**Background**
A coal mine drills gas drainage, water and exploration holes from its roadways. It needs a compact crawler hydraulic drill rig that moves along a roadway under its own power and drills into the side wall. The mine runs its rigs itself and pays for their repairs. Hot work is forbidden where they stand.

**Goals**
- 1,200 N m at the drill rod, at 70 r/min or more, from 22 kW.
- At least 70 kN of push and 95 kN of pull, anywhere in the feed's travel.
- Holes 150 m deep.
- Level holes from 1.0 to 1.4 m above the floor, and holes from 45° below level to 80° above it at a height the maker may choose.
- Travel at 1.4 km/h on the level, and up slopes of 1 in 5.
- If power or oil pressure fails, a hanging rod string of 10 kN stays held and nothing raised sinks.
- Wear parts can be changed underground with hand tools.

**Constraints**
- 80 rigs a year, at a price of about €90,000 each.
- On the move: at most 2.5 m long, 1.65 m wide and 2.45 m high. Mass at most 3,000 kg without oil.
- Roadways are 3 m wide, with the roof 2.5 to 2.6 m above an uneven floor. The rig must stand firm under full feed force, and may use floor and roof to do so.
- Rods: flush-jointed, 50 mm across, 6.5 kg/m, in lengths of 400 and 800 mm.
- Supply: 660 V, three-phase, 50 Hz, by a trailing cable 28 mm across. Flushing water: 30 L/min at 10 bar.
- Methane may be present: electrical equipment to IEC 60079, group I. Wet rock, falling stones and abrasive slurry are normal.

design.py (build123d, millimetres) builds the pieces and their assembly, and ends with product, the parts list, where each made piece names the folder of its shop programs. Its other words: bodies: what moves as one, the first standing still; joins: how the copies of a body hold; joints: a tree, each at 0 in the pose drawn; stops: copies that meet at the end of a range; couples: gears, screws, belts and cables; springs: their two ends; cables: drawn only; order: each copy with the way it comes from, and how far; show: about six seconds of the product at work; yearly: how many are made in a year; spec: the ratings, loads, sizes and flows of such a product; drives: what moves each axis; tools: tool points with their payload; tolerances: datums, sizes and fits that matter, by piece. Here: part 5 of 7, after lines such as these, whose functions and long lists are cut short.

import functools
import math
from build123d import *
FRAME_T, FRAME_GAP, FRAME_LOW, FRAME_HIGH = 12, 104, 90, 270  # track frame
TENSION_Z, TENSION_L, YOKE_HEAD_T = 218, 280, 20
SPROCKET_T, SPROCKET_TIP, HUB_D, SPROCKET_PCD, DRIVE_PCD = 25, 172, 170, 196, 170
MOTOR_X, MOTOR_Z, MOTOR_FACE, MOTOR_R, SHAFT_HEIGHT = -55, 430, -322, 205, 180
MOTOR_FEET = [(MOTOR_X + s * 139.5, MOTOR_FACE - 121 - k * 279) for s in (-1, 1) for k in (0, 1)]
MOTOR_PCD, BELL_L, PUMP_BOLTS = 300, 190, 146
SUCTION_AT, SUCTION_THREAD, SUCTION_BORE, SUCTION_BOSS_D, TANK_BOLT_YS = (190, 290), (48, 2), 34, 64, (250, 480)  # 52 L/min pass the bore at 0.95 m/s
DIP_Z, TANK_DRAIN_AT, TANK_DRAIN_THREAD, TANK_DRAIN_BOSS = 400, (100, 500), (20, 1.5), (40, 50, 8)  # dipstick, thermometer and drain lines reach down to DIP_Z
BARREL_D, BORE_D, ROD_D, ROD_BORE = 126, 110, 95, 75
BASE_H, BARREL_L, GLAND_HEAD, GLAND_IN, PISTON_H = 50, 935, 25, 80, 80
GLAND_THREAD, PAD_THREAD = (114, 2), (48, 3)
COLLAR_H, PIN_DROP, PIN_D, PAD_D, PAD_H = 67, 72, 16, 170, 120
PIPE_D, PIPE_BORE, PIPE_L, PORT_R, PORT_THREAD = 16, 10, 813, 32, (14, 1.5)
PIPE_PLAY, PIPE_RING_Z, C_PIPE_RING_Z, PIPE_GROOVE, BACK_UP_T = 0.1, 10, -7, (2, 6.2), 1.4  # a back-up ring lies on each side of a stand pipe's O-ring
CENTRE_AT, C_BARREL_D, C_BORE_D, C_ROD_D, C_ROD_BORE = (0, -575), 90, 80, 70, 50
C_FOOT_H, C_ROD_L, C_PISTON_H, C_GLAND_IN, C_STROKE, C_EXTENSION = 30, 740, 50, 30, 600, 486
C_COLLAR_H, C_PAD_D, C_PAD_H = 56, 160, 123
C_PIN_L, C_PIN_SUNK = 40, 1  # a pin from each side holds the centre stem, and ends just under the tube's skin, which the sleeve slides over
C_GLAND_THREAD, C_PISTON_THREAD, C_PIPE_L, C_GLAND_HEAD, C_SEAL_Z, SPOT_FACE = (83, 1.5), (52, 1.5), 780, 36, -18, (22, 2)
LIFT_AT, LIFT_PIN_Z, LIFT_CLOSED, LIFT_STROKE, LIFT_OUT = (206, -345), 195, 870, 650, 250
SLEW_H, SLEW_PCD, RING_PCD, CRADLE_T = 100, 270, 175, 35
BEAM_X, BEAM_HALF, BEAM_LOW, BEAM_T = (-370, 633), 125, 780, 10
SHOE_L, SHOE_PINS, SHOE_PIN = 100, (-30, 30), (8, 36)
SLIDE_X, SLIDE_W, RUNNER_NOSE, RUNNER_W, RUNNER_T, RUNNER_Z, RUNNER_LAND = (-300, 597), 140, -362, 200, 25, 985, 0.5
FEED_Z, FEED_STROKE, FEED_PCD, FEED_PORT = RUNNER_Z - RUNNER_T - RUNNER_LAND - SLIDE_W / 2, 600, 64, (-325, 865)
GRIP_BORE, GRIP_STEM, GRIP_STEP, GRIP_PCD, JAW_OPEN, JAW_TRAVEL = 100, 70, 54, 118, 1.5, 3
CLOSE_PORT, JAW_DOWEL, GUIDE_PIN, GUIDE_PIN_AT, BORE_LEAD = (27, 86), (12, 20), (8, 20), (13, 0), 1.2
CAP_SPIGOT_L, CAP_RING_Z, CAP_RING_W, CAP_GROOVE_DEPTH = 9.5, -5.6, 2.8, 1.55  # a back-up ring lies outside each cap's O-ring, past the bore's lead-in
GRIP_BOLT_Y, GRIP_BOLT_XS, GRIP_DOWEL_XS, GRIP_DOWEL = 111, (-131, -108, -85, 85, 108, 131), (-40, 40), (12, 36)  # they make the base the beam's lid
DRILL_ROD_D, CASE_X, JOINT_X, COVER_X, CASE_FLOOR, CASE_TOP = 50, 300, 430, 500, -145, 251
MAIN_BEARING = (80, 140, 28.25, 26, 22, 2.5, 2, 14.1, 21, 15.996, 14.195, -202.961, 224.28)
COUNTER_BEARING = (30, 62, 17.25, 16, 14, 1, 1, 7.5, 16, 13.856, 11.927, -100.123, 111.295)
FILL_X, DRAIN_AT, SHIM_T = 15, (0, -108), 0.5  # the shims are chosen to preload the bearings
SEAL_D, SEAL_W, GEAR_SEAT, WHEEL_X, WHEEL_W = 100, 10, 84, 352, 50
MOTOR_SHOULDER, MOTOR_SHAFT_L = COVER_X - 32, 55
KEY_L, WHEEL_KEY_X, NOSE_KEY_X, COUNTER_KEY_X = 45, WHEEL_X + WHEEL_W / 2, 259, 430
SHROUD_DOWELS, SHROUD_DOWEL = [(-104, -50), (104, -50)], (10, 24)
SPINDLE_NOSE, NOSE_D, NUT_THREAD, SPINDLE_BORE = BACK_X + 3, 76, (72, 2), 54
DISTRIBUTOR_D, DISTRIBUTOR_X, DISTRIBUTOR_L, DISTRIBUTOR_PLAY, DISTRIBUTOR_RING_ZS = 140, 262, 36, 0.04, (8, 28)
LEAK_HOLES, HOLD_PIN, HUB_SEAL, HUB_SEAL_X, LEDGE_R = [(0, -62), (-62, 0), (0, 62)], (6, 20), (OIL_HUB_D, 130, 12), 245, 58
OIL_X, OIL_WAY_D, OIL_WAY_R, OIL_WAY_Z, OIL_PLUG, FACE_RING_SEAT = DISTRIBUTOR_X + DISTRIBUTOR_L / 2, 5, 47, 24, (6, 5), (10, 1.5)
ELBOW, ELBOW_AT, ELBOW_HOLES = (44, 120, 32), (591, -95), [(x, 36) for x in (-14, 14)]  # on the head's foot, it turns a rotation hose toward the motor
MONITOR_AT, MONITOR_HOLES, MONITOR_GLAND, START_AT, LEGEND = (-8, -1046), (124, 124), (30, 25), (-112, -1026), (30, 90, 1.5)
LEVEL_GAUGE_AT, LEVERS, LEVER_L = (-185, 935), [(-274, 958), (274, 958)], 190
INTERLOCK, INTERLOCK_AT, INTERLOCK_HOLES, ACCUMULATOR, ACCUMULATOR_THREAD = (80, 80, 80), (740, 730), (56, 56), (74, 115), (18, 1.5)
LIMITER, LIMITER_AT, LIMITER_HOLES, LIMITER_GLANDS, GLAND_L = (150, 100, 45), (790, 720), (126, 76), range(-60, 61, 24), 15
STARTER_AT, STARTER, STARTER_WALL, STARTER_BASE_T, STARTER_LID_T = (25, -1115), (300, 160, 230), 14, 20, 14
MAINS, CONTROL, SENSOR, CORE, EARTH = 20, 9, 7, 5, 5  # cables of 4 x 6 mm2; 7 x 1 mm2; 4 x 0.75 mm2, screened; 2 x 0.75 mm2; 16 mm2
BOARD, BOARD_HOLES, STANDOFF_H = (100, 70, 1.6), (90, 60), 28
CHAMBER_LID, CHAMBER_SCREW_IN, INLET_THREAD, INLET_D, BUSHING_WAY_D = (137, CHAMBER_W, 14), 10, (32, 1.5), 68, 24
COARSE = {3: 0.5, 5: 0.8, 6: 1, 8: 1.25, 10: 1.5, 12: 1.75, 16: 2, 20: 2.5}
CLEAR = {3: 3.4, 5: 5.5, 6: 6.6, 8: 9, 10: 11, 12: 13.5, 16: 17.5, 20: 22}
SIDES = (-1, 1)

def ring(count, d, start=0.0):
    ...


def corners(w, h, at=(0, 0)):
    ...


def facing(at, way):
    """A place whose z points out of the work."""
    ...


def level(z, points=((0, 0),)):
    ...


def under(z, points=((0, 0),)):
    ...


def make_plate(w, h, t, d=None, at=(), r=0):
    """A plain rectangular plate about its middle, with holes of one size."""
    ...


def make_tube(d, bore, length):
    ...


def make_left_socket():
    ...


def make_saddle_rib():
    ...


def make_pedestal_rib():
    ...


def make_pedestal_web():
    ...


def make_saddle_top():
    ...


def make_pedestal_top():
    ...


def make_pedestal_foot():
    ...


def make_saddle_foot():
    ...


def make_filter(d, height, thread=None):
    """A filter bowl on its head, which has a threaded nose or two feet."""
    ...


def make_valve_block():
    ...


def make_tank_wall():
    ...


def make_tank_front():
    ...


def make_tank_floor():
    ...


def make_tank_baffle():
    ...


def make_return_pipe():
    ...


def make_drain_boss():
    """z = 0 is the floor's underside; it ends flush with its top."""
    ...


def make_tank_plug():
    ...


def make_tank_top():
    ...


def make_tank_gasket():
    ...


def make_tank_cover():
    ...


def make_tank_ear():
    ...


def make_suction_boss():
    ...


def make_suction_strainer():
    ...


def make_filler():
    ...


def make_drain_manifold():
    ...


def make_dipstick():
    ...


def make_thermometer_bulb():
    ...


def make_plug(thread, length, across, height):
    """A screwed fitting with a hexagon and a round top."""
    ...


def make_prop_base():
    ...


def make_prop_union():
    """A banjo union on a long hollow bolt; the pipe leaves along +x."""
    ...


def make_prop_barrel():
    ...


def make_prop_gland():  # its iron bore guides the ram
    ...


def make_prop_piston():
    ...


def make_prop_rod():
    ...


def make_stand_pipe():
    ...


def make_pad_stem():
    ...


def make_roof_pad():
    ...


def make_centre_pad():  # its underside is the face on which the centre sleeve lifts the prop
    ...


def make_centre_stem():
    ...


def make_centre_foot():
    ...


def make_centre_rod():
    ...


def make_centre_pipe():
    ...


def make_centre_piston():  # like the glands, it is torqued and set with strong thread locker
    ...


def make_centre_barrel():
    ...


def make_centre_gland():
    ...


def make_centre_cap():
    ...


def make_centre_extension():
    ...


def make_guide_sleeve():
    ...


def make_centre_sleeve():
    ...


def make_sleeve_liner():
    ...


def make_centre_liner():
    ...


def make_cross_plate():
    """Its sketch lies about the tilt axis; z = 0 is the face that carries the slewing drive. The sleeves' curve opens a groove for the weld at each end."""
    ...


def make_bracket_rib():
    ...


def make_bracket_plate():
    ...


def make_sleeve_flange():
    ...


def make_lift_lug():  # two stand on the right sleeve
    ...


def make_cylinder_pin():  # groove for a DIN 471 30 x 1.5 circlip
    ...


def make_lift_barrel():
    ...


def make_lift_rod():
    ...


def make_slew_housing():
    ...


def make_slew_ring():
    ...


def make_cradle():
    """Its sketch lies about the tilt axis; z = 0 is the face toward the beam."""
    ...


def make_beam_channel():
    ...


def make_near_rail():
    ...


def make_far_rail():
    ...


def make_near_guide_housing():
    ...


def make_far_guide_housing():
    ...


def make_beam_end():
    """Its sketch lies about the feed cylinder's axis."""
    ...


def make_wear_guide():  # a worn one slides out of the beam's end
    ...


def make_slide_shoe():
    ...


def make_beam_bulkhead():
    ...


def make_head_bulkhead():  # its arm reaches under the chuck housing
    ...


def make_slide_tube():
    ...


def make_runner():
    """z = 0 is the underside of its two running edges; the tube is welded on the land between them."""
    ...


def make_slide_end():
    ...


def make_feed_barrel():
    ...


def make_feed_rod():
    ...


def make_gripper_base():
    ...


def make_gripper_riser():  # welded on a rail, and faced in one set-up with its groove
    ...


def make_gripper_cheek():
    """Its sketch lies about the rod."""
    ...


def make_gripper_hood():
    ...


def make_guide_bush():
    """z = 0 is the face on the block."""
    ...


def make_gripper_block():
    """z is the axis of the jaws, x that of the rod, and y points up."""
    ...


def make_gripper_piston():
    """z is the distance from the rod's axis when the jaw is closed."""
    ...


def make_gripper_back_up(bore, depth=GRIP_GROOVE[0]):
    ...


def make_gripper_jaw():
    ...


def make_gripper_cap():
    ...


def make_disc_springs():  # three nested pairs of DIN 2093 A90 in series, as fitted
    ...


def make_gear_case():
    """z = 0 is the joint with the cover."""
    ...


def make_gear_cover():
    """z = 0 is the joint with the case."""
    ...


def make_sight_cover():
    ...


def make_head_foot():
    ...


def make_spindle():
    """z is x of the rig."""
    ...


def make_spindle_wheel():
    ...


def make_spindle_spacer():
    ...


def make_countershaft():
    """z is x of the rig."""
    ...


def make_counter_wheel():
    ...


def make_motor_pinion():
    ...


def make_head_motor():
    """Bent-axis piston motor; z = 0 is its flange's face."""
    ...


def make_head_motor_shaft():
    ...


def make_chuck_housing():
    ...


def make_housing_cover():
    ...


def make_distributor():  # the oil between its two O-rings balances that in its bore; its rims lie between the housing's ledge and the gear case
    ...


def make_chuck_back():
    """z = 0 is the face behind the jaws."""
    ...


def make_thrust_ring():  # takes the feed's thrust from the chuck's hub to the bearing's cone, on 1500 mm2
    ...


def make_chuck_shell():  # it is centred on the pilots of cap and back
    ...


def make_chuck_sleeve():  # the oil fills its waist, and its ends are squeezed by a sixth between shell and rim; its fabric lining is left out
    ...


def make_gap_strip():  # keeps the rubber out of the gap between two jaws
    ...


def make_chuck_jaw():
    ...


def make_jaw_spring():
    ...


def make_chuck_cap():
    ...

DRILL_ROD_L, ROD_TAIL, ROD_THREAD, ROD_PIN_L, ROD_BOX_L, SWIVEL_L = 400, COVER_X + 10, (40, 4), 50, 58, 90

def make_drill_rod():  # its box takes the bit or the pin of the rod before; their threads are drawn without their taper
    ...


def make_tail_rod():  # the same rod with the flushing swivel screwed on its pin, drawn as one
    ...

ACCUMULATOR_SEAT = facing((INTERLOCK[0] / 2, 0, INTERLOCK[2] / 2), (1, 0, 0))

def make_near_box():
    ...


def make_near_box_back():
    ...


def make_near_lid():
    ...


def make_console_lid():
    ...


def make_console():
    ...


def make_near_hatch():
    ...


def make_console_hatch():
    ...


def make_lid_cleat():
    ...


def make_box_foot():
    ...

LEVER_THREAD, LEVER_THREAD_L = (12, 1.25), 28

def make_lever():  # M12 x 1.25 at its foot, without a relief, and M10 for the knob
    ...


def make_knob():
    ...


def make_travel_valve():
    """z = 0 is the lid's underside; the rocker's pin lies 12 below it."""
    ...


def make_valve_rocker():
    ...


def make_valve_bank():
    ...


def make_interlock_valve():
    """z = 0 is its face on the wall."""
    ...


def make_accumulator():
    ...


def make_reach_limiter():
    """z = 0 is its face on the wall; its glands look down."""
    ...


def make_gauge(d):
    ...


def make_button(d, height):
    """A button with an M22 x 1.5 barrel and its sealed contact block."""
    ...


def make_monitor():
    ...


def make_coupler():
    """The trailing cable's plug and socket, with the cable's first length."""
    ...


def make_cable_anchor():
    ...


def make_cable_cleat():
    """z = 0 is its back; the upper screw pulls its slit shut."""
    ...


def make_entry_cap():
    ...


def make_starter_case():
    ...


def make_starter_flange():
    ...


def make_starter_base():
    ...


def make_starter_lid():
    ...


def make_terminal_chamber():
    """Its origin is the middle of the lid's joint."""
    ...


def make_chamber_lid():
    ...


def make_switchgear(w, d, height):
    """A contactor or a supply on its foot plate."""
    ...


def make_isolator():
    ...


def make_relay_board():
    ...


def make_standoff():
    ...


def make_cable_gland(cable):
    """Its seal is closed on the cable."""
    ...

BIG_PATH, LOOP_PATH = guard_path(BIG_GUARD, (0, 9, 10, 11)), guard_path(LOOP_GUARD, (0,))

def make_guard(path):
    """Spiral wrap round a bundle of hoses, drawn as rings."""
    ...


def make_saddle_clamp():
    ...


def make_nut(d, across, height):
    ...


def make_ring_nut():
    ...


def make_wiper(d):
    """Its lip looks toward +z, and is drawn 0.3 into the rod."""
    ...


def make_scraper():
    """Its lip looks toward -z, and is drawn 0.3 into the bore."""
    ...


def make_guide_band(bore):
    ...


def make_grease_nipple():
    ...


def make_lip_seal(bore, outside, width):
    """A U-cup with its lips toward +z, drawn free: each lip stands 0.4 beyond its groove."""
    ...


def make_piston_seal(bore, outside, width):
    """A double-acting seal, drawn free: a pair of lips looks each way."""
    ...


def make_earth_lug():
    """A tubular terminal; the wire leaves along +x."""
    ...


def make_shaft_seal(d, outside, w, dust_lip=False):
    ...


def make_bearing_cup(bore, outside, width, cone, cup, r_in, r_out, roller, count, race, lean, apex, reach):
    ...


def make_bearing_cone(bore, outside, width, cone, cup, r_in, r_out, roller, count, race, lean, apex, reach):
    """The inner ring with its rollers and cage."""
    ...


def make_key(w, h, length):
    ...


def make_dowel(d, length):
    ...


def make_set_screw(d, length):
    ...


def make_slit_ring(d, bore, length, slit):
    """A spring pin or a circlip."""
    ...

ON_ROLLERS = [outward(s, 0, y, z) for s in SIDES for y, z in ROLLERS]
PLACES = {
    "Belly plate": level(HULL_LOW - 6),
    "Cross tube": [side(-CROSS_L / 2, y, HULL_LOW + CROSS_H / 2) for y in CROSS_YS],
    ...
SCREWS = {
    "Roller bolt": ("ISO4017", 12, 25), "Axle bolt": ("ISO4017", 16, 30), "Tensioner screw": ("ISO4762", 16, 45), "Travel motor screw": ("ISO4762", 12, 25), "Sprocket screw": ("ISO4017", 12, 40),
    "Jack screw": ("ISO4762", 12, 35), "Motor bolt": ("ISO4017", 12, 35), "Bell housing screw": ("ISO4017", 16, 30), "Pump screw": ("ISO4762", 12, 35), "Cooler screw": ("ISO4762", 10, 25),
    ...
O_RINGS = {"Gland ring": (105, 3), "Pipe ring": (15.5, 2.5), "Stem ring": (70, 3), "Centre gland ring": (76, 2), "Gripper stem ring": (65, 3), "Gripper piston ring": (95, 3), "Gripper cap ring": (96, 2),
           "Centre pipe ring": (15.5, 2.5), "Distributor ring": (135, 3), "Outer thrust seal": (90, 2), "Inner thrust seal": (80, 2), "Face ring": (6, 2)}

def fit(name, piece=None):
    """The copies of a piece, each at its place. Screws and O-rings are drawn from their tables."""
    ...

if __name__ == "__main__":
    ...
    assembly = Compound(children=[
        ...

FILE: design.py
        *fit("Lock valve screw"),  # Lock valve screw
        *fit("Tank floor", make_tank_floor()),  # Tank floor
        *fit("Tank wall", make_tank_wall()),  # Tank wall
        *fit("Tank front", make_tank_front()),  # Tank front
        *fit("Tank baffle", make_tank_baffle()),  # Tank baffle
        *fit("Tank top", make_tank_top()),  # Tank top
        *fit("Tank ear", make_tank_ear()),  # Tank ear
        *fit("Suction boss", make_suction_boss()),  # Suction boss
        *fit("Suction strainer", make_suction_strainer()),  # Suction strainer
        *fit("Drain boss", make_drain_boss()),  # Drain boss
        *fit("Tank plug", make_tank_plug()),  # Tank plug
        *fit("Tank screw"),  # Tank screw
        *fit("Tank gasket", make_tank_gasket()),  # Tank gasket
        *fit("Tank cover", make_tank_cover()),  # Tank cover
        *fit("Return pipe", make_return_pipe()),  # Return pipe
        *fit("Tank cover bolt"),  # Tank cover bolt
        *fit("Filler", make_filler()),  # Filler
        *fit("Return filter", make_filter(96, 44, 24)),  # Return filter
        *fit("Test point", make_plug(14, 12, 19, 34)),  # Test point
        *fit("Reducing valve", make_valve_block()),  # Reducing valve
        *fit("Reducing valve screw"),  # Reducing valve screw
        *fit("Dipstick", make_dipstick()),  # Dipstick
        *fit("Drain manifold", make_drain_manifold()),  # Drain manifold
        *fit("Thermometer bulb", make_thermometer_bulb()),  # Thermometer bulb
        *fit("Tank union", make_plug(14, 7, 19, 16)),  # Tank union
        *fit("Saddle foot", make_saddle_foot()),  # Saddle foot
        *fit("Saddle rib", make_saddle_rib()),  # Saddle rib
        *fit("Saddle top", make_saddle_top()),  # Saddle top
        *fit("Saddle screw"),  # Saddle screw
        *fit("Pedestal foot", make_pedestal_foot()),  # Pedestal foot
        *fit("Pedestal rib", make_pedestal_rib()),  # Pedestal rib
        *fit("Pedestal web", make_pedestal_web()),  # Pedestal web
        *fit("Pedestal top", make_pedestal_top()),  # Pedestal top
        *fit("Left socket", make_left_socket()),  # Left socket
        *fit("Pedestal screw"),  # Pedestal screw
        *fit("Prop base", make_prop_base()),  # Prop base
        *fit("Stand pipe", make_stand_pipe()),  # Stand pipe
        *fit("Prop barrel", make_prop_barrel()),  # Prop barrel
        *fit("Socket bolt"),  # Socket bolt
        *fit("Prop union", make_prop_union()),  # Prop union
        *fit("Prop gland", make_prop_gland()),  # Prop gland
        *fit("Gland ring"),  # Gland ring
        *fit("Rod seal", make_lip_seal(ROD_D, ROD_D + 10, 8)),  # Rod seal
        *fit("Rod wiper", make_wiper(ROD_D)),  # Rod wiper
        *fit("Prop piston", make_prop_piston()),  # Prop piston
        *fit("Piston seal", make_piston_seal(BORE_D - 10, BORE_D, 8)),  # Piston seal
        *fit("Guide band", make_guide_band(BORE_D)),  # Guide band
        *fit("Pipe ring"),  # Pipe ring
        *fit("Pipe back-up ring", make_tube(PIPE_D + 2 * PIPE_GROOVE[0], PIPE_D, BACK_UP_T)),  # Pipe back-up ring
        *fit("Prop rod", make_prop_rod()),  # Prop rod
        *fit("Pad stem", make_pad_stem()),  # Pad stem
        *fit("Stem ring"),  # Stem ring

        *fit("Stem pin", make_slit_ring(PIN_D, 10, 90, 2)),  # Stem pin
        *fit("Roof pad", make_roof_pad()),  # Roof pad
        *fit("Centre foot", make_centre_foot()),  # Centre foot
        *fit("Centre foot screw"),  # Centre foot screw
        *fit("Centre pipe", make_centre_pipe()),  # Centre pipe
        *fit("Centre rod", make_centre_rod()),  # Centre rod
        *fit("Centre piston", make_centre_piston()),  # Centre piston
        *fit("Centre piston seal", make_piston_seal(C_BORE_D - 10, C_BORE_D, 8)),  # Centre piston seal
        *fit("Centre guide band", make_guide_band(C_BORE_D)),  # Centre guide band
        *fit("Centre pipe ring"),  # Centre pipe ring
        *fit("Centre gland", make_centre_gland()),  # Centre gland
        *fit("Centre rod seal", make_lip_seal(C_ROD_D, C_ROD_D + 10, 8)),  # Centre rod seal
        *fit("Centre rod wiper", make_wiper(C_ROD_D)),  # Centre rod wiper
        *fit("Centre gland ring"),  # Centre gland ring
        *fit("Centre barrel", make_centre_barrel()),  # Centre barrel
        *fit("Centre cap", make_centre_cap()),  # Centre cap
        *fit("Centre extension", make_centre_extension()),  # Centre extension
        *fit("Centre stem", make_centre_stem()),  # Centre stem
        *fit("Centre stem pin", make_slit_ring(PIN_D, 10, C_PIN_L, 2)),  # Centre stem pin
        *fit("Centre pad", make_centre_pad()),  # Centre pad
        *fit("Guide sleeve", make_guide_sleeve()),  # Guide sleeve
        *fit("Sleeve liner", make_sleeve_liner()),  # Sleeve liner
        *fit("Grease nipple", make_grease_nipple()),  # Grease nipple
        *fit("Cross plate", make_cross_plate()),  # Cross plate
        *fit("Bracket rib", make_bracket_rib()),  # Bracket rib
        *fit("Bracket plate", make_bracket_plate()),  # Bracket plate
        *fit("Sleeve flange", make_sleeve_flange()),  # Sleeve flange
        *fit("Flange screw"),  # Flange screw
        *fit("Centre sleeve", make_centre_sleeve()),  # Centre sleeve
        *fit("Centre liner", make_centre_liner()),  # Centre liner
        *fit("Lift lug", make_lift_lug()),  # Lift lug
        *fit("Lift barrel", make_lift_barrel()),  # Lift barrel
        *fit("Lift rod", make_lift_rod()),  # Lift rod
        *fit("Cylinder pin", make_cylinder_pin()),  # Cylinder pin
        *fit("Pin circlip", make_slit_ring(36, 28.6, 1.5, 4.2)),  # Pin circlip
        *fit("Slew housing", make_slew_housing()),  # Slew housing
        *fit("Slew ring", make_slew_ring()),  # Slew ring
        *fit("Slew housing screw"),  # Slew housing screw
        *fit("Cradle screw"),  # Cradle screw
        *fit("Cradle", make_cradle()),  # Cradle
        *fit("Beam channel", make_beam_channel()),  # Beam channel
        *fit("Near rail", make_near_rail()),  # Near rail
        *fit("Far rail", make_far_rail()),  # Far rail
        *fit("Near guide housing", make_near_guide_housing()),  # Near guide housing
        *fit("Far guide housing", make_far_guide_housing()),  # Far guide housing
        *fit("Beam bulkhead", make_beam_bulkhead()),  # Beam bulkhead
        *fit("Beam end", make_beam_end()),  # Beam end
        *fit("Feed barrel", make_feed_barrel()),  # Feed barrel
        *fit("Feed rod", make_feed_rod()),  # Feed rod
        *fit("Feed barrel screw"),  # Feed barrel screw
        *fit("Feed rod screw"),  # Feed rod screw
        *fit("Slide tube", make_slide_tube()),  # Slide tube
        *fit("Slide end", make_slide_end()),  # Slide end
        *fit("Runner", make_runner()),  # Runner
        *fit("Slide shoe", make_slide_shoe()),  # Slide shoe
        *fit("Shoe pin", make_dowel(*SHOE_PIN)),  # Shoe pin
        *fit("Wear guide", make_wear_guide()),  # Wear guide
        *fit("Guide screw"),  # Guide screw
        *fit("Gripper riser", make_gripper_riser()),  # Gripper riser
        *fit("Base dowel", make_dowel(*GRIP_DOWEL)),  # Base dowel
        *fit("Gripper base", make_gripper_base()),  # Gripper base
        *fit("Gripper screw"),  # Gripper screw
        *fit("Gripper cheek", make_gripper_cheek()),  # Gripper cheek
        *fit("Gripper hood", make_gripper_hood()),  # Gripper hood
        *fit("Hood screw"),  # Hood screw
        *fit("Hood nut", make_nut(8, 13, 6.8)),  # Hood nut
        *fit("Gripper block", make_gripper_block()),  # Gripper block
        *fit("Block screw"),  # Block screw
        *fit("Guide bush", make_guide_bush()),  # Guide bush
        *fit("Guide bush screw"),  # Guide bush screw
        *fit("Gripper piston", make_gripper_piston()),  # Gripper piston
        *fit("Gripper stem ring"),  # Gripper stem ring
        *fit("Gripper scraper", make_scraper()),  # Gripper scraper
        *fit("Gripper piston ring"),  # Gripper piston ring
        *fit("Stem back-up ring", make_gripper_back_up(GRIP_STEM)),  # Stem back-up ring
        *fit("Piston back-up ring", make_gripper_back_up(GRIP_BORE)),  # Piston back-up ring
        *fit("Gripper jaw", make_gripper_jaw()),  # Gripper jaw
        *fit("Gripper dowel", make_dowel(*JAW_DOWEL)),  # Gripper dowel
        *fit("Jaw screw"),  # Jaw screw
        *fit("Disc springs", make_disc_springs()),  # Disc springs
        *fit("Gripper cap", make_gripper_cap()),  # Gripper cap
        *fit("Guide pin", make_dowel(*GUIDE_PIN)),  # Guide pin
        *fit("Gripper cap ring"),  # Gripper cap ring
        *fit("Cap back-up ring", make_gripper_back_up(GRIP_BORE, CAP_GROOVE_DEPTH)),  # Cap back-up ring
        *fit("Gripper cap screw"),  # Gripper cap screw
        *fit("Head foot", make_head_foot()),  # Head foot
        *fit("Case screw"),  # Case screw
        *fit("Foot screw"),  # Foot screw
        *fit("Foot dowel", make_dowel(16, 60)),  # Foot dowel
        *fit("Elbow block", make_plate(*ELBOW, CLEAR[8], ELBOW_HOLES, 4)),  # Elbow block
        *fit("Elbow screw"),  # Elbow screw
        *fit("Gear case", make_gear_case()),  # Gear case
        *fit("Gear cover", make_gear_cover()),  # Gear cover
        *fit("Joint dowel", make_dowel(10, 30)),  # Joint dowel
        *fit("Joint screw"),  # Joint screw
        *fit("Sight cover", make_sight_cover()),  # Sight cover
        *fit("Sight cover screw"),  # Sight cover screw
        *fit("Leak-off union", make_plug(14, 7, 19, 26)),  # Leak-off union
        *fit("Drain plug", make_plug(14, 12, 19, 9)),  # Drain plug
        *fit("Head bulkhead", make_head_bulkhead()),  # Head bulkhead
        *fit("Bulkhead screw"),  # Bulkhead screw
        *fit("Spindle bearing cup", make_bearing_cup(*MAIN_BEARING)),  # Spindle bearing cup
        *fit("Spindle bearing cone", make_bearing_cone(*MAIN_BEARING)),  # Spindle bearing cone
        *fit("Counter bearing cup", make_bearing_cup(*COUNTER_BEARING)),  # Counter bearing cup
        *fit("Counter bearing cone", make_bearing_cone(*COUNTER_BEARING)),  # Counter bearing cone
        *fit("Spindle seal", make_shaft_seal(MAIN_BEARING[0], SEAL_D, SEAL_W)),  # Spindle seal
        *fit("Spindle", make_spindle()),  # Spindle
        *fit("Spindle key", make_key(14, 9, KEY_L)),  # Spindle key
        *fit("Spindle wheel", make_spindle_wheel()),  # Spindle wheel
        *fit("Spindle spacer", make_spindle_spacer()),  # Spindle spacer
        *fit("Spindle shim", make_tube(100, 80.1, SHIM_T)),  # Spindle shim
        *fit("Countershaft", make_countershaft()),  # Countershaft
        *fit("Counter key", make_key(10, 8, KEY_L)),  # Counter key
        *fit("Counter wheel", make_counter_wheel()),  # Counter wheel
        *fit("Counter shim", make_tube(42, 30.1, SHIM_T)),  # Counter shim
        *fit("Head motor", make_head_motor()),  # Head motor
        *fit("Head motor shaft", make_head_motor_shaft()),  # Head motor shaft
        *fit("Head motor screw"),  # Head motor screw
        *fit("Motor pinion", make_motor_pinion()),  # Motor pinion
        *fit("Pinion washer", make_tube(35, 13, 5)),  # Pinion washer
        *fit("Pinion bolt"),  # Pinion bolt
        *fit("Thrust ring", make_thrust_ring()),  # Thrust ring
        *fit("Outer thrust seal"),  # Outer thrust seal
        *fit("Inner thrust seal"),  # Inner thrust seal
        *fit("Chuck back", make_chuck_back()),  # Chuck back
        *fit("Oil plug", make_set_screw(*OIL_PLUG)),  # Oil plug
        *fit("Face ring"),  # Face ring
        *fit("Spindle nut", make_ring_nut()),  # Spindle nut
        *fit("Chuck shell", make_chuck_shell()),  # Chuck shell
        *fit("Chuck sleeve", make_chuck_sleeve()),  # Chuck sleeve
        *fit("Gap strip", make_gap_strip()),  # Gap strip
        *fit("Chuck jaw", make_chuck_jaw()),  # Chuck jaw
        *fit("Jaw spring", make_jaw_spring()),  # Jaw spring
        *fit("Chuck cap", make_chuck_cap()),  # Chuck cap
        *fit("Jaw dowel", make_dowel(10, 28)),  # Jaw dowel
        *fit("Chuck screw"),  # Chuck screw
        *fit("Chuck housing", make_chuck_housing()),  # Chuck housing
        *fit("Distributor", make_distributor()),  # Distributor
        *fit("Distributor ring"),  # Distributor ring
        *fit("Distributor back-up ring", make_tube(DISTRIBUTOR_D, DISTRIBUTOR_D - 4.8, BACK_UP_T)),  # Distributor back-up ring
        *fit("Hold pin", make_dowel(*HOLD_PIN)),  # Hold pin
        *fit("Hub seal", make_shaft_seal(*HUB_SEAL, dust_lip=True)),  # Hub seal
        *fit("Housing dowel", make_dowel(*SHROUD_DOWEL)),  # Housing dowel
        *fit("Housing cover", make_housing_cover()),  # Housing cover
        *fit("Housing cover screw"),  # Housing cover screw
        *fit("Chuck housing screw"),  # Chuck housing screw
        *fit("Chuck filter", make_filter(64, 130, 16)),  # Chuck filter
        *fit("Drill rod", make_drill_rod()),  # Drill rod
        *fit("Tail rod", make_tail_rod()),  # Tail rod
        *fit("Near box", make_near_box()),  # Near box
        *fit("Near box back", make_near_box_back()),  # Near box back
        *fit("Console", make_console()),  # Console
        *fit("Box foot", make_box_foot()),  # Box foot
        *fit("Box screw"),  # Box screw
        *fit("Lid cleat", make_lid_cleat()),  # Lid cleat
        *fit("Near lid", make_near_lid()),  # Near lid
        *fit("Console lid", make_console_lid()),  # Console lid
        *fit("Lid screw"),  # Lid screw
        *fit("Near hatch", make_near_hatch()),  # Near hatch
        *fit("Console hatch", make_console_hatch()),  # Console hatch
        *fit("Hatch screw"),  # Hatch screw
        *fit("Hatch nut", make_nut(8, 13, 6.8)),  # Hatch nut
        *fit("Strip screw"),  # Strip screw
        *fit("Strip nut", make_nut(6, 10, 5.2)),  # Strip nut
        *fit("Methane monitor", make_monitor()),  # Methane monitor
        *fit("Monitor screw"),  # Monitor screw
        *fit("Legend plate", make_plate(*LEGEND, 22.5, [(0, (LEGEND[1] - LEGEND[0]) / 2)], 3)),  # Legend plate
        *fit("Start button", make_button(38, 26)),  # Start button
        *fit("Pressure gauge", make_gauge(63)),  # Pressure gauge
        *fit("Oil thermometer", make_gauge(36)),  # Oil thermometer
        *fit("Travel valve", make_travel_valve()),  # Travel valve
        *fit("Valve rocker", make_valve_rocker()),  # Valve rocker
        *fit("Travel valve screw"),  # Travel valve screw
        *fit("Lever", make_lever()),  # Lever
        *fit("Lever nut", make_nut(12, 18, 6)),  # Lever nut
        *fit("Knob", make_knob()),  # Knob
        *fit("Valve bank", make_valve_bank()),  # Valve bank
        *fit("Valve bank screw"),  # Valve bank screw
        *fit("Interlock valve", make_interlock_valve()),  # Interlock valve
        *fit("Accumulator", make_accumulator()),  # Accumulator
        *fit("Reach limiter", make_reach_limiter()),  # Reach limiter
        *fit("Wall screw"),  # Wall screw
        *fit("Cable coupler", make_coupler()),  # Cable coupler
        *fit("Entry cap", make_entry_cap()),  # Entry cap
        *fit("Coupler nut", make_nut(32, 41, 7)),  # Coupler nut
        *fit("Cable anchor", make_cable_anchor()),  # Cable anchor
        *fit("Cable cleat", make_cable_cleat()),  # Cable cleat
        *fit("Cleat screw"),  # Cleat screw
        *fit("Terminal chamber", make_terminal_chamber()),  # Terminal chamber
        *fit("Chamber lid", make_chamber_lid()),  # Chamber lid
        *fit("Chamber screw"),  # Chamber screw
        *fit("Line bushing", make_plug(25, STARTER_WALL, 30, 12)),  # Line bushing
        *fit("Starter base", make_starter_base()),  # Starter base
        *fit("Starter case", make_starter_case()),  # Starter case
        *fit("Starter flange", make_starter_flange()),  # Starter flange
        *fit("Starter screw"),  # Starter screw
        *fit("Earth lug", make_earth_lug()),  # Earth lug
        *fit("Earth screw"),  # Earth screw
        *fit("Starter lid", make_starter_lid()),  # Starter lid
        *fit("Starter lid screw"),  # Starter lid screw
        *fit("Starter gland", make_cable_gland(MAINS)),  # Starter gland
        *fit("Control gland", make_cable_gland(CONTROL)),  # Control gland
        *fit("Contactor", make_switchgear(80, 76, 110)),  # Contactor
        *fit("Control supply", make_switchgear(84, 72, 95)),  # Control supply
        *fit("Safe supply", make_switchgear(56, 72, 80)),  # Safe supply
        *fit("Switchgear screw"),  # Switchgear screw
        *fit("Isolator", make_isolator()),  # Isolator
        *fit("Standoff", make_standoff()),  # Standoff
        *fit("Relay board", make_relay_board()),  # Relay board
        *fit("Board screw"),  # Board screw
        *fit("Long hose guard", make_guard(BIG_PATH)),  # Long hose guard
        *fit("Loop hose guard", make_guard(LOOP_PATH)),  # Loop hose guard
        *fit("Saddle clamp", make_saddle_clamp()),  # Saddle clamp
        *fit("Clamp screw"),  # Clamp screw
    ])


# ================================================================ The product
def of(*names):
    """All copies of these pieces."""
    return [f"{name}-{k + 1}" for name in names for k in range(len(PLACES[name]))]


def share(k, count, *names):
    """The copies that belong to the k-th of so many like groups."""
    return [copy for name in names for n, copy in enumerate(of(name)) if n * count // len(PLACES[name]) == k]


def made(material, finish, *names, **more):
    return {name: {"folder": name.lower().replace(" ", "_"), "material": material, "finish": finish, **more} for name in names}


def bought(name, what, finish, grams=None, material="steel", threads=()):
    return {name: {"bought": what, "finish": finish, "material": material, **({"grams": grams} if grams else {}), **({"threads": list(threads)} if threads else {})}}


def thread(male, d, pitch, z0, z1):
    return {"male": male, "d": d, "pitch": pitch, "from": [0, 0, z0], "to": [0, 0, z1]}


def taps(d, places, depth):
    return [{"male": False, "d": d, "pitch": COARSE[d], "from": list(p.position), "to": list((p * Pos(0, 0, -depth)).position)} for p in places]


BLACK, PALE, SAGE, GREY, OLIVE = "#1d1f24 paint", "#c3c4c1 paint", "#b1b4a9 paint", "#a6aaa8 paint", "#8b908d paint"
PAD_BLACK, BRIGHT = "#26282d paint", "chrome"
S235, S355, C45, CRMO, CASE_STEEL, BRONZE = "mild steel S235", "structural steel S355", "steel C45", "alloy steel 42CrMo4", "case-hardening steel 16MnCr5", "phosphor bronze"  # the tubes of 42CrMo4 come quenched and tempered
TRAVEL_DRIVE = "travel drive, axial piston motor 18 mL/r with 37:1 planetary reducer and spring brake, 2000 N m"
JACK = "hydraulic cylinder 80/56 x 200 with flange, foot and built-on double counterbalance valve at 280 bar"
LIFT_CYLINDER = "hydraulic cylinder 80/50 x 650, 350 bar, eye ends for 30 mm pins, with built-on double counterbalance valve, relieving at 350 bar from the rod's side to the bore's, with anti-cavitation checks, and intrinsically safe position sensor"
FEED_CYLINDER = "hydraulic cylinder 90/45 x 600, flanged at both ends, with built-on double counterbalance valve, 220 bar, and intrinsically safe position sensor"
HEAVY_WASHER = "heavy washer DIN 6340 M12, 13 x 35 x 5"
ROD_BOX = thread(False, *ROD_THREAD, 0, ROD_BOX_L)
MOTOR, PUMP = "flameproof motor IEC 180L B35, 22 kW, 1470 rpm, 660 V, with tapped feet and flange", "tandem pump, axial piston 28 mL/r and gear 10 mL/r, SAE B, 220 bar"
SLEW_DRIVE, HEAD_MOTOR, TRAVEL_VALVE = "slewing drive 9 inch, worm reducer 61:1 with orbit motor 160 mL/r and intrinsically safe absolute encoder, 4000 N m", "bent-axis piston motor 55 mL/r, variable, 220 bar", "lever valve 4/3, spring centred, 60 L/min"

pieces = {
    **made(S355, BLACK, "Belly plate", "Cross tube", "Hull side", "Hull end", "Near gusset", "Far gusset", "Deck bulkhead", "Motor bed", "Column post", "Cylinder lug", "Inner frame plate", "Drive drum", "Drive cheek", "Cable anchor", "Outer frame plate", "Frame top", "Tensioner seat", "Deck", "Lifting lug", "Socket seat", "Stop post", "Post cap",
           "Yoke arm", "Yoke head", "Saddle foot", "Saddle rib", "Saddle top", "Pedestal pad", "Pedestal foot", "Pedestal rib", "Pedestal web", "Pedestal top", "Centre foot"),
    **made(CRMO, OLIVE, "Right socket", "Left socket"),
    **made(S355, OLIVE, "Prop base", "Tank top", "Tank cover", "Tank ear", "Suction boss", "Drain boss", "Starter base", "Starter case", "Starter flange", "Starter lid", "Terminal chamber", "Chamber lid"),
    **made(S235, OLIVE, "Tank floor", "Tank wall", "Tank front", "Water pipe"),
    **made(S235, "steel", "Tank baffle", "Return pipe"),
    **made(S235, PALE, "Near box", "Near box back", "Console", "Box foot", "Lid cleat", "Near lid", "Console lid", "Near hatch", "Console hatch", "Gripper hood"),
    **made(CRMO, SAGE, "Guide sleeve"),
    **made(S355, SAGE, "Centre sleeve", "Cross plate", "Bracket rib", "Bracket plate", "Sleeve flange", "Lift lug", "Cradle", "Beam channel", "Near rail", "Far rail", "Beam end", "Beam bulkhead", "Gripper riser",
           "Near guide housing", "Far guide housing"),
    **made(CRMO, GREY, "Runner"),
    **made(S355, GREY, "Slide tube", "Slide end", "Head bulkhead", "Housing cover", "Gripper base", "Gripper cheek", "Gripper block", "Gripper cap", "Head foot", "Sight cover"),
    **made(CRMO, BRIGHT, "Prop barrel", "Prop rod", "Gripper piston", "Centre barrel", "Centre extension"),
    **made(S355, BRIGHT, "Centre rod", "Centre cap"),
    **made(S355, "steel", "Prop piston", "Centre piston", "Stand pipe", "Centre pipe", "Spindle spacer"),
    **made("ductile iron", "steel", "Prop gland", "Centre gland", "Distributor"),
    **made("cast iron", GREY, "Gear case", "Gear cover", "Chuck housing"),
    **made(C45, PAD_BLACK, "Roof pad", "Centre pad", "Pad stem", "Centre stem", "Track roller", "Idler", "Sprocket"),
    **made(CRMO, "steel", "Roller axle", "Idler axle", "Spindle", "Thrust ring", "Chuck back"),
    **made(CRMO, "blackened steel", "Chuck shell", "Chuck cap"),
    **made(CASE_STEEL, "steel", "Spindle wheel", "Countershaft", "Counter wheel", "Motor pinion", "Chuck jaw", "Gripper jaw", "Guide bush"),
    **made(BRONZE, "bronze", "Sleeve liner", "Centre liner", "Wear guide", "Slide shoe"),
    **made(CRMO, "zinc steel", "Cylinder pin", "Lever"),
    **made("rubber NBR", "black rubber", "Tank gasket", "Chuck sleeve"),
    **made("spring steel", "steel", "Jaw spring", "Gap strip"),
    **made("FR4", "green plastic", "Relay board"),
    **{name: {"bought": f"{standard} M{d}x{length}"} for name, (standard, d, length) in SCREWS.items()},
    **{name: {"bought": "{} M{}x{}".format(*SCREWS[name]), "finish": "zinc steel"} for name in ("Lid screw", "Hatch screw", "Monitor screw", "Hood screw", "Flange screw", "Travel valve screw", "Strip screw", "Wall screw", "Housing cover screw")},
    **{name: {"bought": f"ORING {bore}x{cord}", "material": "rubber NBR"} for name, (bore, cord) in O_RINGS.items()},
    **bought("Case screw", "countersunk socket screw M16 x 45, ISO 10642, 10.9", "blackened steel", threads=[thread(True, 16, 2, -8.8, -45)]),
    **bought("Track", "steel track chain, 58 links of 72 pitch with single-grouser shoes 180 wide", "#2b2b2d paint"),
    **bought("Roller bush", "wrapped bronze bush with grease pockets, 30 x 34 x 25", "bronze", material="bronze"),
    **bought("Roller seal", "rotary shaft seal 30 x 42 x 7, type A, nbr", "black rubber", material="rubber NBR"),
    **bought("Idler bush", "wrapped bronze bush with grease pockets, 40 x 44 x 25", "bronze", material="bronze"),
    **bought("Idler seal", "rotary shaft seal 40 x 55 x 7, type A, nbr", "black rubber", material="rubber NBR"),
    **bought("Axle washer", "large washer DIN 440 M16, 17.5 x 56 x 5", "zinc steel"),
    **bought("Pinion washer", HEAVY_WASHER, "zinc steel"), **bought("Roller washer", HEAVY_WASHER, "zinc steel"),
    **bought("Tensioner", "track tensioner, grease cylinder with recoil spring, 20 kN", BLACK, 6500, threads=[thread(True, 20, 2.5, 0, -18), *taps(16, level(TENSION_L), 28)]),
    **bought("Travel motor", TRAVEL_DRIVE, BLACK, 19000, threads=taps(12, under(-FRAME_GAP / 2, ring(8, DRIVE_PCD, 22.5)), 18)),
    **bought("Travel hub", TRAVEL_DRIVE, BLACK, 16000, threads=taps(12, level(-SPROCKET_T / 2, ring(8, SPROCKET_PCD)), 20)),
    **bought("Jack barrel", JACK, BLACK, 8000), **bought("Jack ram", JACK, BRIGHT, 7500),
    **bought("Electric motor", MOTOR, "#858a88 paint", 175000, "cast iron", [*taps(16, under(0, ring(4, MOTOR_PCD, 45)), 18), *taps(12, [facing((x - MOTOR_X, -SHAFT_HEIGHT, MOTOR_FACE - y), (0, -1, 0)) for x, y in MOTOR_FEET], 25)]),
    **bought("Motor rotor", MOTOR, "steel", 55000),
    **bought("Coupling", "jaw coupling size 42, keyed bores 48 and 22.2", "steel", 3600),
    **bought("Bell housing", "bell housing IEC 180 to SAE B", BLACK, 17000, "cast iron", taps(12, level(BELL_L, ring(2, PUMP_BOLTS)), 22)),
    **bought("Pump", PUMP, BLACK, 21000, "cast iron"), **bought("Pump shaft", PUMP, "steel", 3000),
    **bought("Oil cooler", "water-cooled shell-and-tube oil cooler, 15 kW at 60 L/min of oil and 30 L/min of water, 40 bar water side", BLACK, 9000),
    **bought("Pressure filter", "pressure filter 10 micron, 60 L/min, 250 bar", BLACK, 3500),
    **bought("Return filter", "tank-top return filter 20 micron, M24 x 1.5", OLIVE, 900, threads=[thread(True, 24, 1.5, 0, -12)]),
    **bought("Chuck filter", "in-line filter 25 micron with M16 x 1.5 stud", "#565c60 paint", 1600, threads=[thread(True, 16, 1.5, 0, -12)]),
    **bought("Lock valve", "double counterbalance valve, relieving at 100 bar, with anti-cavitation checks", "#33353a paint", 900),
    **bought("Reducing valve", "pressure reducing valve for the props, 80 bar", OLIVE, 900),
    **bought("Suction strainer", "suction strainer M48 x 2 with 40 mm hose tail", "zinc steel", 700, threads=[thread(True, *SUCTION_THREAD, 0, -22)]),
    **bought("Tank plug", "magnetic screw plug DIN 908 M20 x 1.5 with captive seal", "zinc steel", 40, threads=[thread(True, *TANK_DRAIN_THREAD, 0, -12)]),
    **bought("Filler", "filler breather M24 x 1.5", PALE, 250, threads=[thread(True, 24, 1.5, 0, -12)]),
    **bought("Test point", "oil sampling valve M14 x 1.5", "brass", 90, "brass", [thread(True, 14, 1.5, 0, -12)]),
    **bought("Dipstick", "dipstick 300 long with two marks, on a plug M20 x 1.5", "zinc steel", 130, threads=[thread(True, 20, 1.5, 0, -12)]),
    **bought("Drain manifold", "drain manifold, six ports, with M24 x 1.5 stud and dip tube 300 long", OLIVE, 1000, threads=[thread(True, 24, 1.5, 0, -12)]),
    **bought("Thermometer bulb", "immersion pocket M14 x 1.5, 300 long, for a thermometer's bulb", "brass", 140, "brass", [thread(True, 14, 1.5, 0, -12)]),
    **bought("Leak-off union", "stud union M14 x 1.5 with captive seal", "zinc steel", 45, threads=[thread(True, *PORT_THREAD, 0, -7)]),
    **bought("Tank union", "stud union M14 x 1.5 with captive seal", "zinc steel", 45, threads=[thread(True, *PORT_THREAD, 0, -7)]),
    **bought("Elbow block", "elbow block G 1/2 with two mounting holes, 350 bar", "#44453f paint", 1100),
    **bought("Grease nipple", "grease nipple DIN 71412 A, M6", "zinc steel", 3, threads=[thread(True, 6, 1, 0, -5)]),
    **bought("Drain plug", "magnetic drain plug M14 x 1.5 with captive seal", "zinc steel", 35, threads=[thread(True, *PORT_THREAD, 0, -12)]),
    **bought("Deck grommet", "rubber grommet for a 70 mm hole, 15 mm panel", "black rubber", material="rubber NBR"),
    **bought("Wall grommet", "rubber grommet for a 70 mm hole, 10 mm panel", "black rubber", material="rubber NBR"),
    **bought("Sheet grommet", "rubber grommet for a 50 mm hole, 3 mm panel", "black rubber", material="rubber NBR"),
    **bought("Hub seal", "rotary shaft seal 110 x 130 x 12, type AS with dust lip, nbr", "black rubber", material="rubber NBR"),
    **bought("Pipe back-up ring", "PTFE back-up ring 16 x 20 x 1.4, scarf-cut", "white plastic", material="PTFE"),
    **bought("Distributor back-up ring", "endless back-up ring 135 x 140 x 1.4, polyurethane 55 Shore D", "blue rubber", material="TPU"),
    **bought("Stem back-up ring", "endless back-up ring 65 x 70 x 1.4, polyurethane 55 Shore D", "blue rubber", material="TPU"),
    **bought("Piston back-up ring", "endless back-up ring 95 x 100 x 1.4, polyurethane 55 Shore D", "blue rubber", material="TPU"),
    **bought("Cap back-up ring", "endless back-up ring 97 x 100 x 1.4, polyurethane 55 Shore D", "blue rubber", material="TPU"),
    **bought("Prop union", "banjo union for 10 mm pipe, with long hollow bolt M14 x 1.5", "zinc steel", 140, threads=[thread(True, *PORT_THREAD, 0, -12)]),
    **bought("Rod wiper", "hydraulic rod wiper 95 x 103 x 5, polyurethane", "blue rubber", material="TPU"),
    **bought("Centre rod wiper", "hydraulic rod wiper 70 x 78 x 5, polyurethane", "blue rubber", material="TPU"),
    **bought("Gripper scraper", "piston wiper 65 x 70 x 3, polyurethane", "blue rubber", material="TPU"),
    **bought("Guide band", "split piston guide ring 110 x 105 x 15, fabric-reinforced", "#8a5a2b plastic", material="phenolic laminate"),
    **bought("Centre guide band", "split piston guide ring 80 x 75 x 15, fabric-reinforced", "#8a5a2b plastic", material="phenolic laminate"),
    **bought("Rod seal", "hydraulic rod seal 95 x 105 x 8, polyurethane u-cup", "blue rubber", material="TPU"),
    **bought("Piston seal", "double-acting hydraulic piston seal 100 x 110 x 8, polyurethane", "blue rubber", material="TPU"),
    **bought("Centre rod seal", "hydraulic rod seal 70 x 80 x 8, polyurethane u-cup", "blue rubber", material="TPU"),
    **bought("Centre piston seal", "double-acting hydraulic piston seal 70 x 80 x 8, polyurethane", "blue rubber", material="TPU"),
    **bought("Spindle seal", "rotary shaft seal 80 x 100 x 10, type A, nbr", "black rubber", 62.2, "rubber NBR"),
    **bought("Stem pin", "slotted spring pin ISO 8752 16 x 90", "blackened steel", material="spring steel"),
    **bought("Centre stem pin", "slotted spring pin ISO 8752 16 x 40", "blackened steel", material="spring steel"),
    **bought("Pin circlip", "shaft circlip DIN 471 30 x 1.5", "blackened steel", material="spring steel"),
    **bought("Lift barrel", LIFT_CYLINDER, BLACK, 17500), **bought("Lift rod", LIFT_CYLINDER, "#3a3c40 paint", 14000),
    **bought("Slew housing", SLEW_DRIVE, "#3c3f44 paint", 29000, "cast iron"), **bought("Slew ring", SLEW_DRIVE, "#3c3f44 paint", 12000, threads=taps(16, level(SLEW_H, ring(12, RING_PCD, 15)), 25)),
    **bought("Feed barrel", FEED_CYLINDER, BLACK, 23000, threads=taps(16, under(0, ring(4, FEED_PCD, 45)), 30)),

    **bought("Feed rod", FEED_CYLINDER, BRIGHT, 15000, threads=taps(16, level(SLIDE_X[1] - BEAM_X[0], ring(4, FEED_PCD, 45)), 30)),
    **bought("Disc springs", "disc spring stack, three nested pairs of DIN 2093 A 90 x 46 x 5, 63 kN as fitted", "blackened steel", material="spring steel"),
    **{"Foot dowel": {"bought": "ISO2338 16x60"}, "Joint dowel": {"bought": "ISO2338 10x30"}, "Jaw dowel": {"bought": "ISO2338 10x28"}, "Gripper dowel": {"bought": "ISO2338 12x20"}},
    **{name: {"bought": "ISO2338 {}x{}".format(*size)} for name, size in (("Shoe pin", SHOE_PIN), ("Base dowel", GRIP_DOWEL), ("Guide pin", GUIDE_PIN), ("Hold pin", HOLD_PIN), ("Housing dowel", SHROUD_DOWEL))},
    **{"Hatch nut": {"bought": "ISO4032 M8"}, "Hood nut": {"bought": "ISO4032 M8"}, "Strip nut": {"bought": "ISO4032 M6"}, "Lever nut": {"bought": "ISO4035 M12x1.25", "finish": "zinc steel"}},
    "Oil plug": {"bought": "ISO4026 M{}x{}".format(*OIL_PLUG)},  # set with thread sealant
    **bought("Spindle shim", "shim ring DIN 988, 80 x 100 x 0.5", "steel"), **bought("Counter shim", "shim ring DIN 988, 30 x 42 x 0.5", "steel"),
    **bought("Earth lug", "bare ring terminal 16 mm2, M8", "tin", 4.5, "copper"),
    **bought("Spindle bearing cup", "taper roller bearing 30216, 80 x 140 x 28.25", "ground steel", 528), **bought("Spindle bearing cone", "taper roller bearing 30216, 80 x 140 x 28.25", "ground steel", 1072),
    **bought("Counter bearing cup", "taper roller bearing 30206, 30 x 62 x 17.25", "ground steel", 76), **bought("Counter bearing cone", "taper roller bearing 30206, 30 x 62 x 17.25", "ground steel", 154),
    **bought("Spindle key", "parallel key DIN6885 A 14 x 9 x 45, steel C45", "steel"), **bought("Counter key", "parallel key DIN6885 A 10 x 8 x 45, steel C45", "steel"),
    **bought("Spindle nut", "self-locking slotted lock nut M72 x 2", "blackened steel", threads=[thread(False, *NUT_THREAD, 0, 13)]),
    **bought("Head motor", HEAD_MOTOR, "#44453f paint", 22000, "cast iron"), **bought("Head motor shaft", HEAD_MOTOR, "steel", 3000, threads=taps(12, under(MOTOR_SHOULDER - COVER_X - MOTOR_SHAFT_L), 28)),
    **bought("Drill rod", "flush-jointed drill rod 50 x 400, threaded pin and box", "blackened steel", threads=[ROD_BOX, thread(True, *ROD_THREAD, DRILL_ROD_L, DRILL_ROD_L + ROD_PIN_L)]),
    **bought("Tail rod", "flush-jointed drill rod 50 x 400 with flushing swivel", "blackened steel", threads=[ROD_BOX]),
    **bought("Stop button", "emergency stop button Ex ia I, M22, 60 mm head, twist release, 1 NC in a sealed case with cable entry", "#b3202a plastic", 300, "PA6", [thread(True, 22, 1.5, 0, -14)]),
    **bought("Start button", "push button Ex ia I, M22, 1 NO in a sealed case with cable entry", "#5b7186 plastic", 200, "PA6", [thread(True, 22, 1.5, 0, -14)]),
    **bought("Legend plate", "legend plate 30 x 90 for an M22 button", "stainless steel"),
    **bought("Methane monitor", "intrinsically safe methane monitor Ex ia I Ma with display, cut-off contact and cable gland, 12 V 2 W", "#1f5588 plastic", 700, "PC"),
    **bought("Pressure gauge", "back-entry pressure gauge 63, 0 to 250 bar, M14 x 1.5", "stainless steel", 220, threads=[thread(True, 14, 1.5, 0, -16)]),
    **bought("Oil thermometer", "remote dial thermometer 40, 0 to 120 C, M14 x 1.5", "brass", 150, "brass", [thread(True, 14, 1.5, 0, -16)]),
    **bought("Travel valve", TRAVEL_VALVE, PALE, 2800, "cast iron", taps(6, level(0, [(0, s * 32) for s in SIDES]), 16)), **bought("Valve rocker", TRAVEL_VALVE, "zinc steel", 60, threads=[thread(False, *LEVER_THREAD, 14, -7)]),
    **bought("Knob", "taper knob 34 x 62, M10", "black plastic", 45, "bakelite", taps(10, under(0), 22)),
    **bought("Valve bank", "sectional valve bank, 13 lever sections with relief and reducing valves, a tram/drill selector, a lift spool open to the tank when centred, a detent and a separate tank port for the chuck, "
             "and an intrinsically safe cut-off valve for tilt, lift and feed, 80 L/min, 220 bar", "#33353a paint", 46000, "cast iron"),
    **bought("Interlock valve", "pilot-operated 3/2 valve in its block, spring-offset to tank, through above 150 bar of pilot pressure, 20 L/min, 250 bar", "#33353a paint", 3400,
             threads=[*taps(8, under(0, corners(*INTERLOCK_HOLES)), 14), {**taps(16, [ACCUMULATOR_SEAT], 15)[0], "d": ACCUMULATOR_THREAD[0], "pitch": ACCUMULATOR_THREAD[1]}]),
    **bought("Accumulator", "diaphragm accumulator 0.16 L, 250 bar, charged to 100 bar, M18 x 1.5", BLACK, 1000, threads=[thread(True, *ACCUMULATOR_THREAD, 0, -12)]),
    **bought("Reach limiter", "intrinsically safe limit controller Ex ia I Ma, three sensor inputs and one valve output, 12 V 4 W", "stainless steel", 1500, threads=taps(8, under(0, corners(*LIMITER_HOLES)), 14)),
    **bought("Cable coupler", "flameproof mains inlet socket Ex d I for the trailing cable, 660 V 63 A, with swivelling M32 x 1.5 nose", PAD_BLACK, 1200, threads=[thread(True, *INLET_THREAD, 0, -22)]),
    **bought("Cable cleat", "slit two-bolt cable cleat for 28 mm cable", PAD_BLACK),
    **bought("Line bushing", "flameproof line bushing Ex d I, M25 x 1.5, four potted cores of 6 mm2, 690 V", "brass", material="brass", threads=[thread(True, 25, 1.5, 0, -STARTER_WALL)]),
    **bought("Entry cap", "blanking cap for a spare cable entry, M32 x 1.5", PAD_BLACK, 150, "PA6", [thread(True, 32, 1.5, 0, -22)]),
    **bought("Coupler nut", "gland lock nut M32 x 1.5", "brass", material="brass", threads=[thread(False, 32, 1.5, 0, 7)]),
    **bought("Starter gland", "flameproof cable gland M25 x 1.5, with a seal for cable of 11 to 20", "brass", material="brass", threads=[thread(True, 25, 1.5, 0, -13)]),
    **bought("Control gland", "flameproof cable gland M25 x 1.5, with a seal for cable of 6.5 to 14", "brass", material="brass", threads=[thread(True, 25, 1.5, 0, -13)]),
    **bought("Contactor", "contactor 690 V 40 A with overload relay, coil 24 V 6 W", "#d8d8d2 plastic", 1100, "PA6"),
    **bought("Control supply", "control transformer with rectifier and fuses, 660 V to 24 V 2 A", "#4a4d50 paint", 2200),
    **bought("Safe supply", "intrinsically safe supply [Ex ia Ma] I, 24 V to 12 V 1 A, with two-channel switch isolator", "#1f5588 plastic", 600, "PA6"),
    **bought("Isolator", "rotary isolator 690 V 63 A with flameproof M22 spindle", "black plastic", 400, "PA6", [thread(True, 22, 1.5, 0, STARTER_LID_T + 4)]),
    **bought("Standoff", "hexagon standoff M3 x 28, male and female", "brass", material="brass", threads=[thread(True, 3, 0.5, 0, -6), *taps(3, level(STANDOFF_H), 8)]),
    **bought("Long hose guard", "rubber spiral wrap for hoses, 55 x 2.3 m", "#38393b rubber", material="rubber CR"), **bought("Loop hose guard", "rubber spiral wrap for hoses, 55 x 0.9 m", "#38393b rubber", material="rubber CR"),
    **bought("Saddle clamp", "saddle clip for 55 mm pipe, two holes", BLACK),
}
for name, threads in {
    "Prop barrel": [thread(False, *GLAND_THREAD, BARREL_L - 28, BARREL_L)], "Prop gland": [thread(True, *GLAND_THREAD, -26, -5)],
    "Pad stem": [thread(True, *PAD_THREAD, COLLAR_H + 7, COLLAR_H + 40)], "Centre stem": [thread(True, *PAD_THREAD, C_COLLAR_H + 7, C_COLLAR_H + 40)],
    "Roof pad": [thread(False, *PAD_THREAD, 0, 44)], "Centre pad": [thread(False, *PAD_THREAD, 0, 44)],
    "Centre barrel": [thread(False, *C_GLAND_THREAD, 0, 15)], "Centre gland": [thread(True, *C_GLAND_THREAD, 3, 14)],
    "Centre rod": [thread(False, *C_PISTON_THREAD, C_ROD_L - 18, C_ROD_L)], "Centre piston": [thread(True, *C_PISTON_THREAD, -17, -3)],
    "Lever": [thread(True, *LEVER_THREAD, 0, LEVER_THREAD_L), thread(True, 10, COARSE[10], LEVER_L - 16, LEVER_L)],
}.items():
    pieces[name]["threads"] = threads
for name in ("Drill rod", "Tail rod"):
    pieces[name]["prop"] = True

HANDS = ("left", "right")
bodies = {
    "frame": ["Deck-1"],
    **{f"{hand} sprocket": share(k, 2, "Travel hub", "Sprocket", "Sprocket screw") for k, hand in enumerate(HANDS)},
    **{f"{hand} idler": share(k, 2, "Idler", "Idler bush", "Idler seal") for k, hand in enumerate(HANDS)},
    **{f"roller {k + 1}": share(k, len(ON_ROLLERS), "Track roller", "Roller bush", "Roller seal") for k in range(len(ON_ROLLERS))},
    **{f"jack {k + 1}": [copy] for k, copy in enumerate(of("Jack ram"))},
    "pump drive": of("Motor rotor", "Coupling", "Pump shaft"),
    **{f"{hand} prop": share(k, 2, "Prop rod", "Prop piston", "Piston seal", "Guide band", "Pipe ring", "Pad stem", "Stem ring", "Stem pin", "Roof pad") + share(k, 3, "Pipe back-up ring") for k, hand in enumerate(HANDS)},
    "centre prop": of("Centre barrel", "Centre gland", "Centre rod seal", "Centre rod wiper", "Centre gland ring", "Centre cap", "Centre extension", "Centre stem", "Centre stem pin", "Centre pad"),
    "lift frame": [*of("Cross plate", "Guide sleeve", "Sleeve liner", "Bracket rib", "Bracket plate", "Sleeve flange", "Flange screw", "Centre sleeve", "Centre liner", "Lift lug", "Lift rod", "Slew housing", "Slew housing screw", "Loop hose guard"),
                   *share(1, 2, "Cylinder pin", "Pin circlip"), *share(3, 4, "Saddle clamp", "Clamp screw"), *of("Grease nipple")[:2]],
    "beam": ["Wall grommet-3", *of("Grease nipple")[2:]] + of(
        "Beam channel", "Cradle", "Slew ring", "Cradle screw", "Near rail", "Far rail", "Near guide housing", "Far guide housing", "Beam end", "Beam bulkhead", "Feed barrel", "Feed barrel screw", "Wear guide", "Guide screw", "Gripper riser", "Base dowel",
        "Gripper base", "Gripper screw", "Gripper cheek", "Gripper hood", "Hood screw", "Hood nut", "Gripper block", "Block screw", "Guide bush", "Guide bush screw", "Disc springs", "Gripper cap", "Guide pin", "Gripper cap ring", "Cap back-up ring", "Gripper cap screw"),
    **{f"{end} jaw": share(k, 2, "Gripper piston", "Gripper scraper", "Gripper stem ring", "Gripper piston ring", "Stem back-up ring", "Piston back-up ring", "Gripper jaw", "Gripper dowel", "Jaw screw") for k, end in enumerate(("near", "far"))},
    "slide": of("Runner", "Slide tube", "Slide end", "Slide shoe", "Shoe pin", "Feed rod", "Feed rod screw", "Head foot", "Case screw", "Foot screw", "Foot dowel", "Gear case", "Gear cover", "Joint dowel", "Joint screw", "Sight cover", "Sight cover screw",
                "Leak-off union", "Drain plug", "Head bulkhead", "Bulkhead screw", "Spindle bearing cup", "Counter bearing cup", "Spindle seal", "Head motor", "Head motor screw",
                "Chuck housing", "Distributor", "Distributor ring", "Distributor back-up ring", "Hold pin", "Hub seal", "Housing dowel", "Housing cover", "Housing cover screw", "Elbow block", "Elbow screw", "Chuck housing screw", "Chuck filter"),
    "spindle": of("Spindle", "Spindle key", "Spindle wheel", "Spindle spacer", "Spindle shim", "Spindle bearing cone", "Chuck back", "Spindle nut", "Chuck shell", "Chuck sleeve", "Gap strip", "Chuck jaw", "Jaw spring",
                  "Chuck cap", "Jaw dowel", "Chuck screw", "Thrust ring", "Outer thrust seal", "Inner thrust seal", "Oil plug", "Face ring", "Drill rod", "Tail rod"),
    "countershaft": of("Countershaft", "Counter key", "Counter wheel", "Counter shim", "Counter bearing cone"),
    "motor shaft": of("Head motor shaft", "Motor pinion", "Pinion washer", "Pinion bolt"),
    **{f"{hand} lever": share(k, 2, "Valve rocker", "Lever", "Lever nut", "Knob") for k, hand in enumerate(HANDS)},
}


def joined(how, name, host):
    """Each copy of a piece joined to the host's copy that it belongs to."""
    copies, hosts = (of(n) if n in PLACES else [n] for n in (name, host))
    return [[copy, hosts[k * len(hosts) // len(copies)], how] for k, copy in enumerate(copies)]


joins = [  # plates are MAG welded wherever they meet, tubes under pressure with full penetration
    *(j for pair in [
        ("Cross tube", "Belly plate"), ("Hull side", "Belly plate"), ("Hull end", "Belly plate"), ("Hull side", "Motor bed"), ("Hull side", "Deck"), ("Column post", "Motor bed"), ("Column post", "Deck"), ("Column post", "Hull side"),
        ("Near gusset", "Hull end-1"), ("Far gusset", "Hull end-2"), ("Near gusset", "Deck"), ("Far gusset", "Deck"), ("Deck bulkhead", "Deck"),
        ("Pedestal pad", "Deck"), ("Inner frame plate", "Cross tube-1"), ("Inner frame plate", "Cross tube-4"), ("Drive drum", "Inner frame plate"), ("Drive cheek", "Drive drum"), ("Drive cheek", "Cross tube-4"), ("Cable anchor", "Deck"),
        ("Tensioner seat", "Inner frame plate"), ("Tensioner seat", "Outer frame plate"), ("Frame top", "Inner frame plate"), ("Frame top", "Outer frame plate"), ("Lifting lug", "Deck"), ("Right socket", "Deck"), ("Socket seat", "Right socket"),
        ("Stop post", "Deck"), ("Post cap", "Stop post"), ("Water pipe", "Deck"), ("Cylinder lug", "Cross tube-2"), ("Yoke arm", "Yoke head"),
        ("Tank wall", "Tank floor"), ("Tank front", "Tank wall"), ("Tank top", "Tank wall"), ("Tank ear", "Tank wall"), ("Suction boss", "Tank front"), ("Tank baffle", "Tank floor"), ("Tank baffle", "Tank front"), ("Drain boss", "Tank floor"), ("Return pipe", "Tank cover"),
        ("Saddle foot", "Saddle rib-1"), ("Saddle foot", "Saddle rib-2"), ("Saddle rib", "Saddle top"), ("Pedestal rib", "Pedestal foot"), ("Pedestal rib", "Pedestal web"), ("Pedestal rib", "Pedestal top"), ("Left socket", "Pedestal top"),
        ("Prop barrel", "Prop base"), ("Prop rod", "Prop piston"), ("Centre rod", "Centre foot"), ("Centre barrel", "Centre cap"), ("Centre extension", "Centre cap"),
        ("Guide sleeve", "Cross plate"), ("Bracket rib", "Cross plate"), ("Bracket rib", "Bracket plate"), ("Sleeve flange", "Centre sleeve"), ("Lift lug", "Guide sleeve-2"),
        ("Cradle", "Beam channel"), ("Near rail", "Beam channel"), ("Far rail", "Beam channel"), ("Beam end", "Beam channel"), ("Beam bulkhead", "Far rail"), ("Gripper riser-1", "Near rail"), ("Gripper riser-2", "Far rail"),
        ("Near guide housing", "Beam channel"), ("Far guide housing", "Beam channel"), ("Near guide housing", "Near rail"), ("Far guide housing", "Far rail"),
        ("Runner", "Slide tube"), ("Slide end", "Slide tube"), ("Gripper cheek", "Gripper base"), ("Near box back", "Near box"), ("Starter case", "Starter base"), ("Starter flange", "Starter case"), ("Terminal chamber", "Starter case"),
    ] for j in joined("weld", *pair)),
    *([copy, box, "weld"] for k, box in enumerate(("Near box-1", "Console-1")) for copy in share(k, 2, "Box foot", "Lid cleat")),
    *joined("solder", "Stand pipe", "Prop base"), *joined("solder", "Centre pipe", "Centre foot"),  # silver brazed with a torch
    *joined("glue", "Gap strip", "Chuck sleeve"),
    *(j for pair in [
        ("Roller bush", "Track roller"), ("Idler bush", "Idler"), ("Sleeve liner", "Guide sleeve"), ("Centre liner", "Centre sleeve"), ("Stem pin", "Pad stem"), ("Centre stem pin", "Centre stem"),
        ("Roller seal", "Track roller"), ("Idler seal", "Idler"), ("Hub seal", "Chuck housing"), ("Spindle seal", "Gear cover"), ("Shoe pin", "Runner"), ("Base dowel", "Gripper riser"), ("Guide pin", "Gripper cap"),
        ("Hold pin", "Gear case"), ("Housing dowel", "Chuck housing"),
        ("Foot dowel", "Gear case"), ("Joint dowel", "Gear case"), ("Jaw dowel", "Chuck cap"), ("Gripper dowel", "Gripper piston"), ("Spindle bearing cone", "Spindle"), ("Counter bearing cone", "Countershaft"), ("Coupling", "Motor rotor"),
        *((f"{name}-{k + 1}", half) for k, half in enumerate(("Gear case", "Gear cover")) for name in ("Spindle bearing cup", "Counter bearing cup")),
    ] for j in joined("press", *pair)),
    *joined("snap", "Pin circlip", "Cylinder pin"), *joined("snap", "Guide band", "Prop piston"), *joined("snap", "Centre guide band", "Centre piston"),
    *([f"Saddle clamp-{k}", "Long hose guard-1", "clamp"] for k in (1, 2, 3)), ["Saddle clamp-4", "Loop hose guard-1", "clamp"], *joined("clamp", "Cable cleat", "Cable coupler"),
]

X, Y, Z = [1, 0, 0], [0, 1, 0], [0, 0, 1]
NX, NY, NZ = [-1, 0, 0], [0, -1, 0], [0, 0, -1]
LIFT_UP = LIFT_STROKE - LIFT_OUT


def joint(name, kind, on, place, axis, span=None, moves=None, **more):
    return {"name": name, "type": kind, "on": on, "moves": moves or name, "at": list(place.position), "axis": axis, **({"range": span} if span else {}), **more}
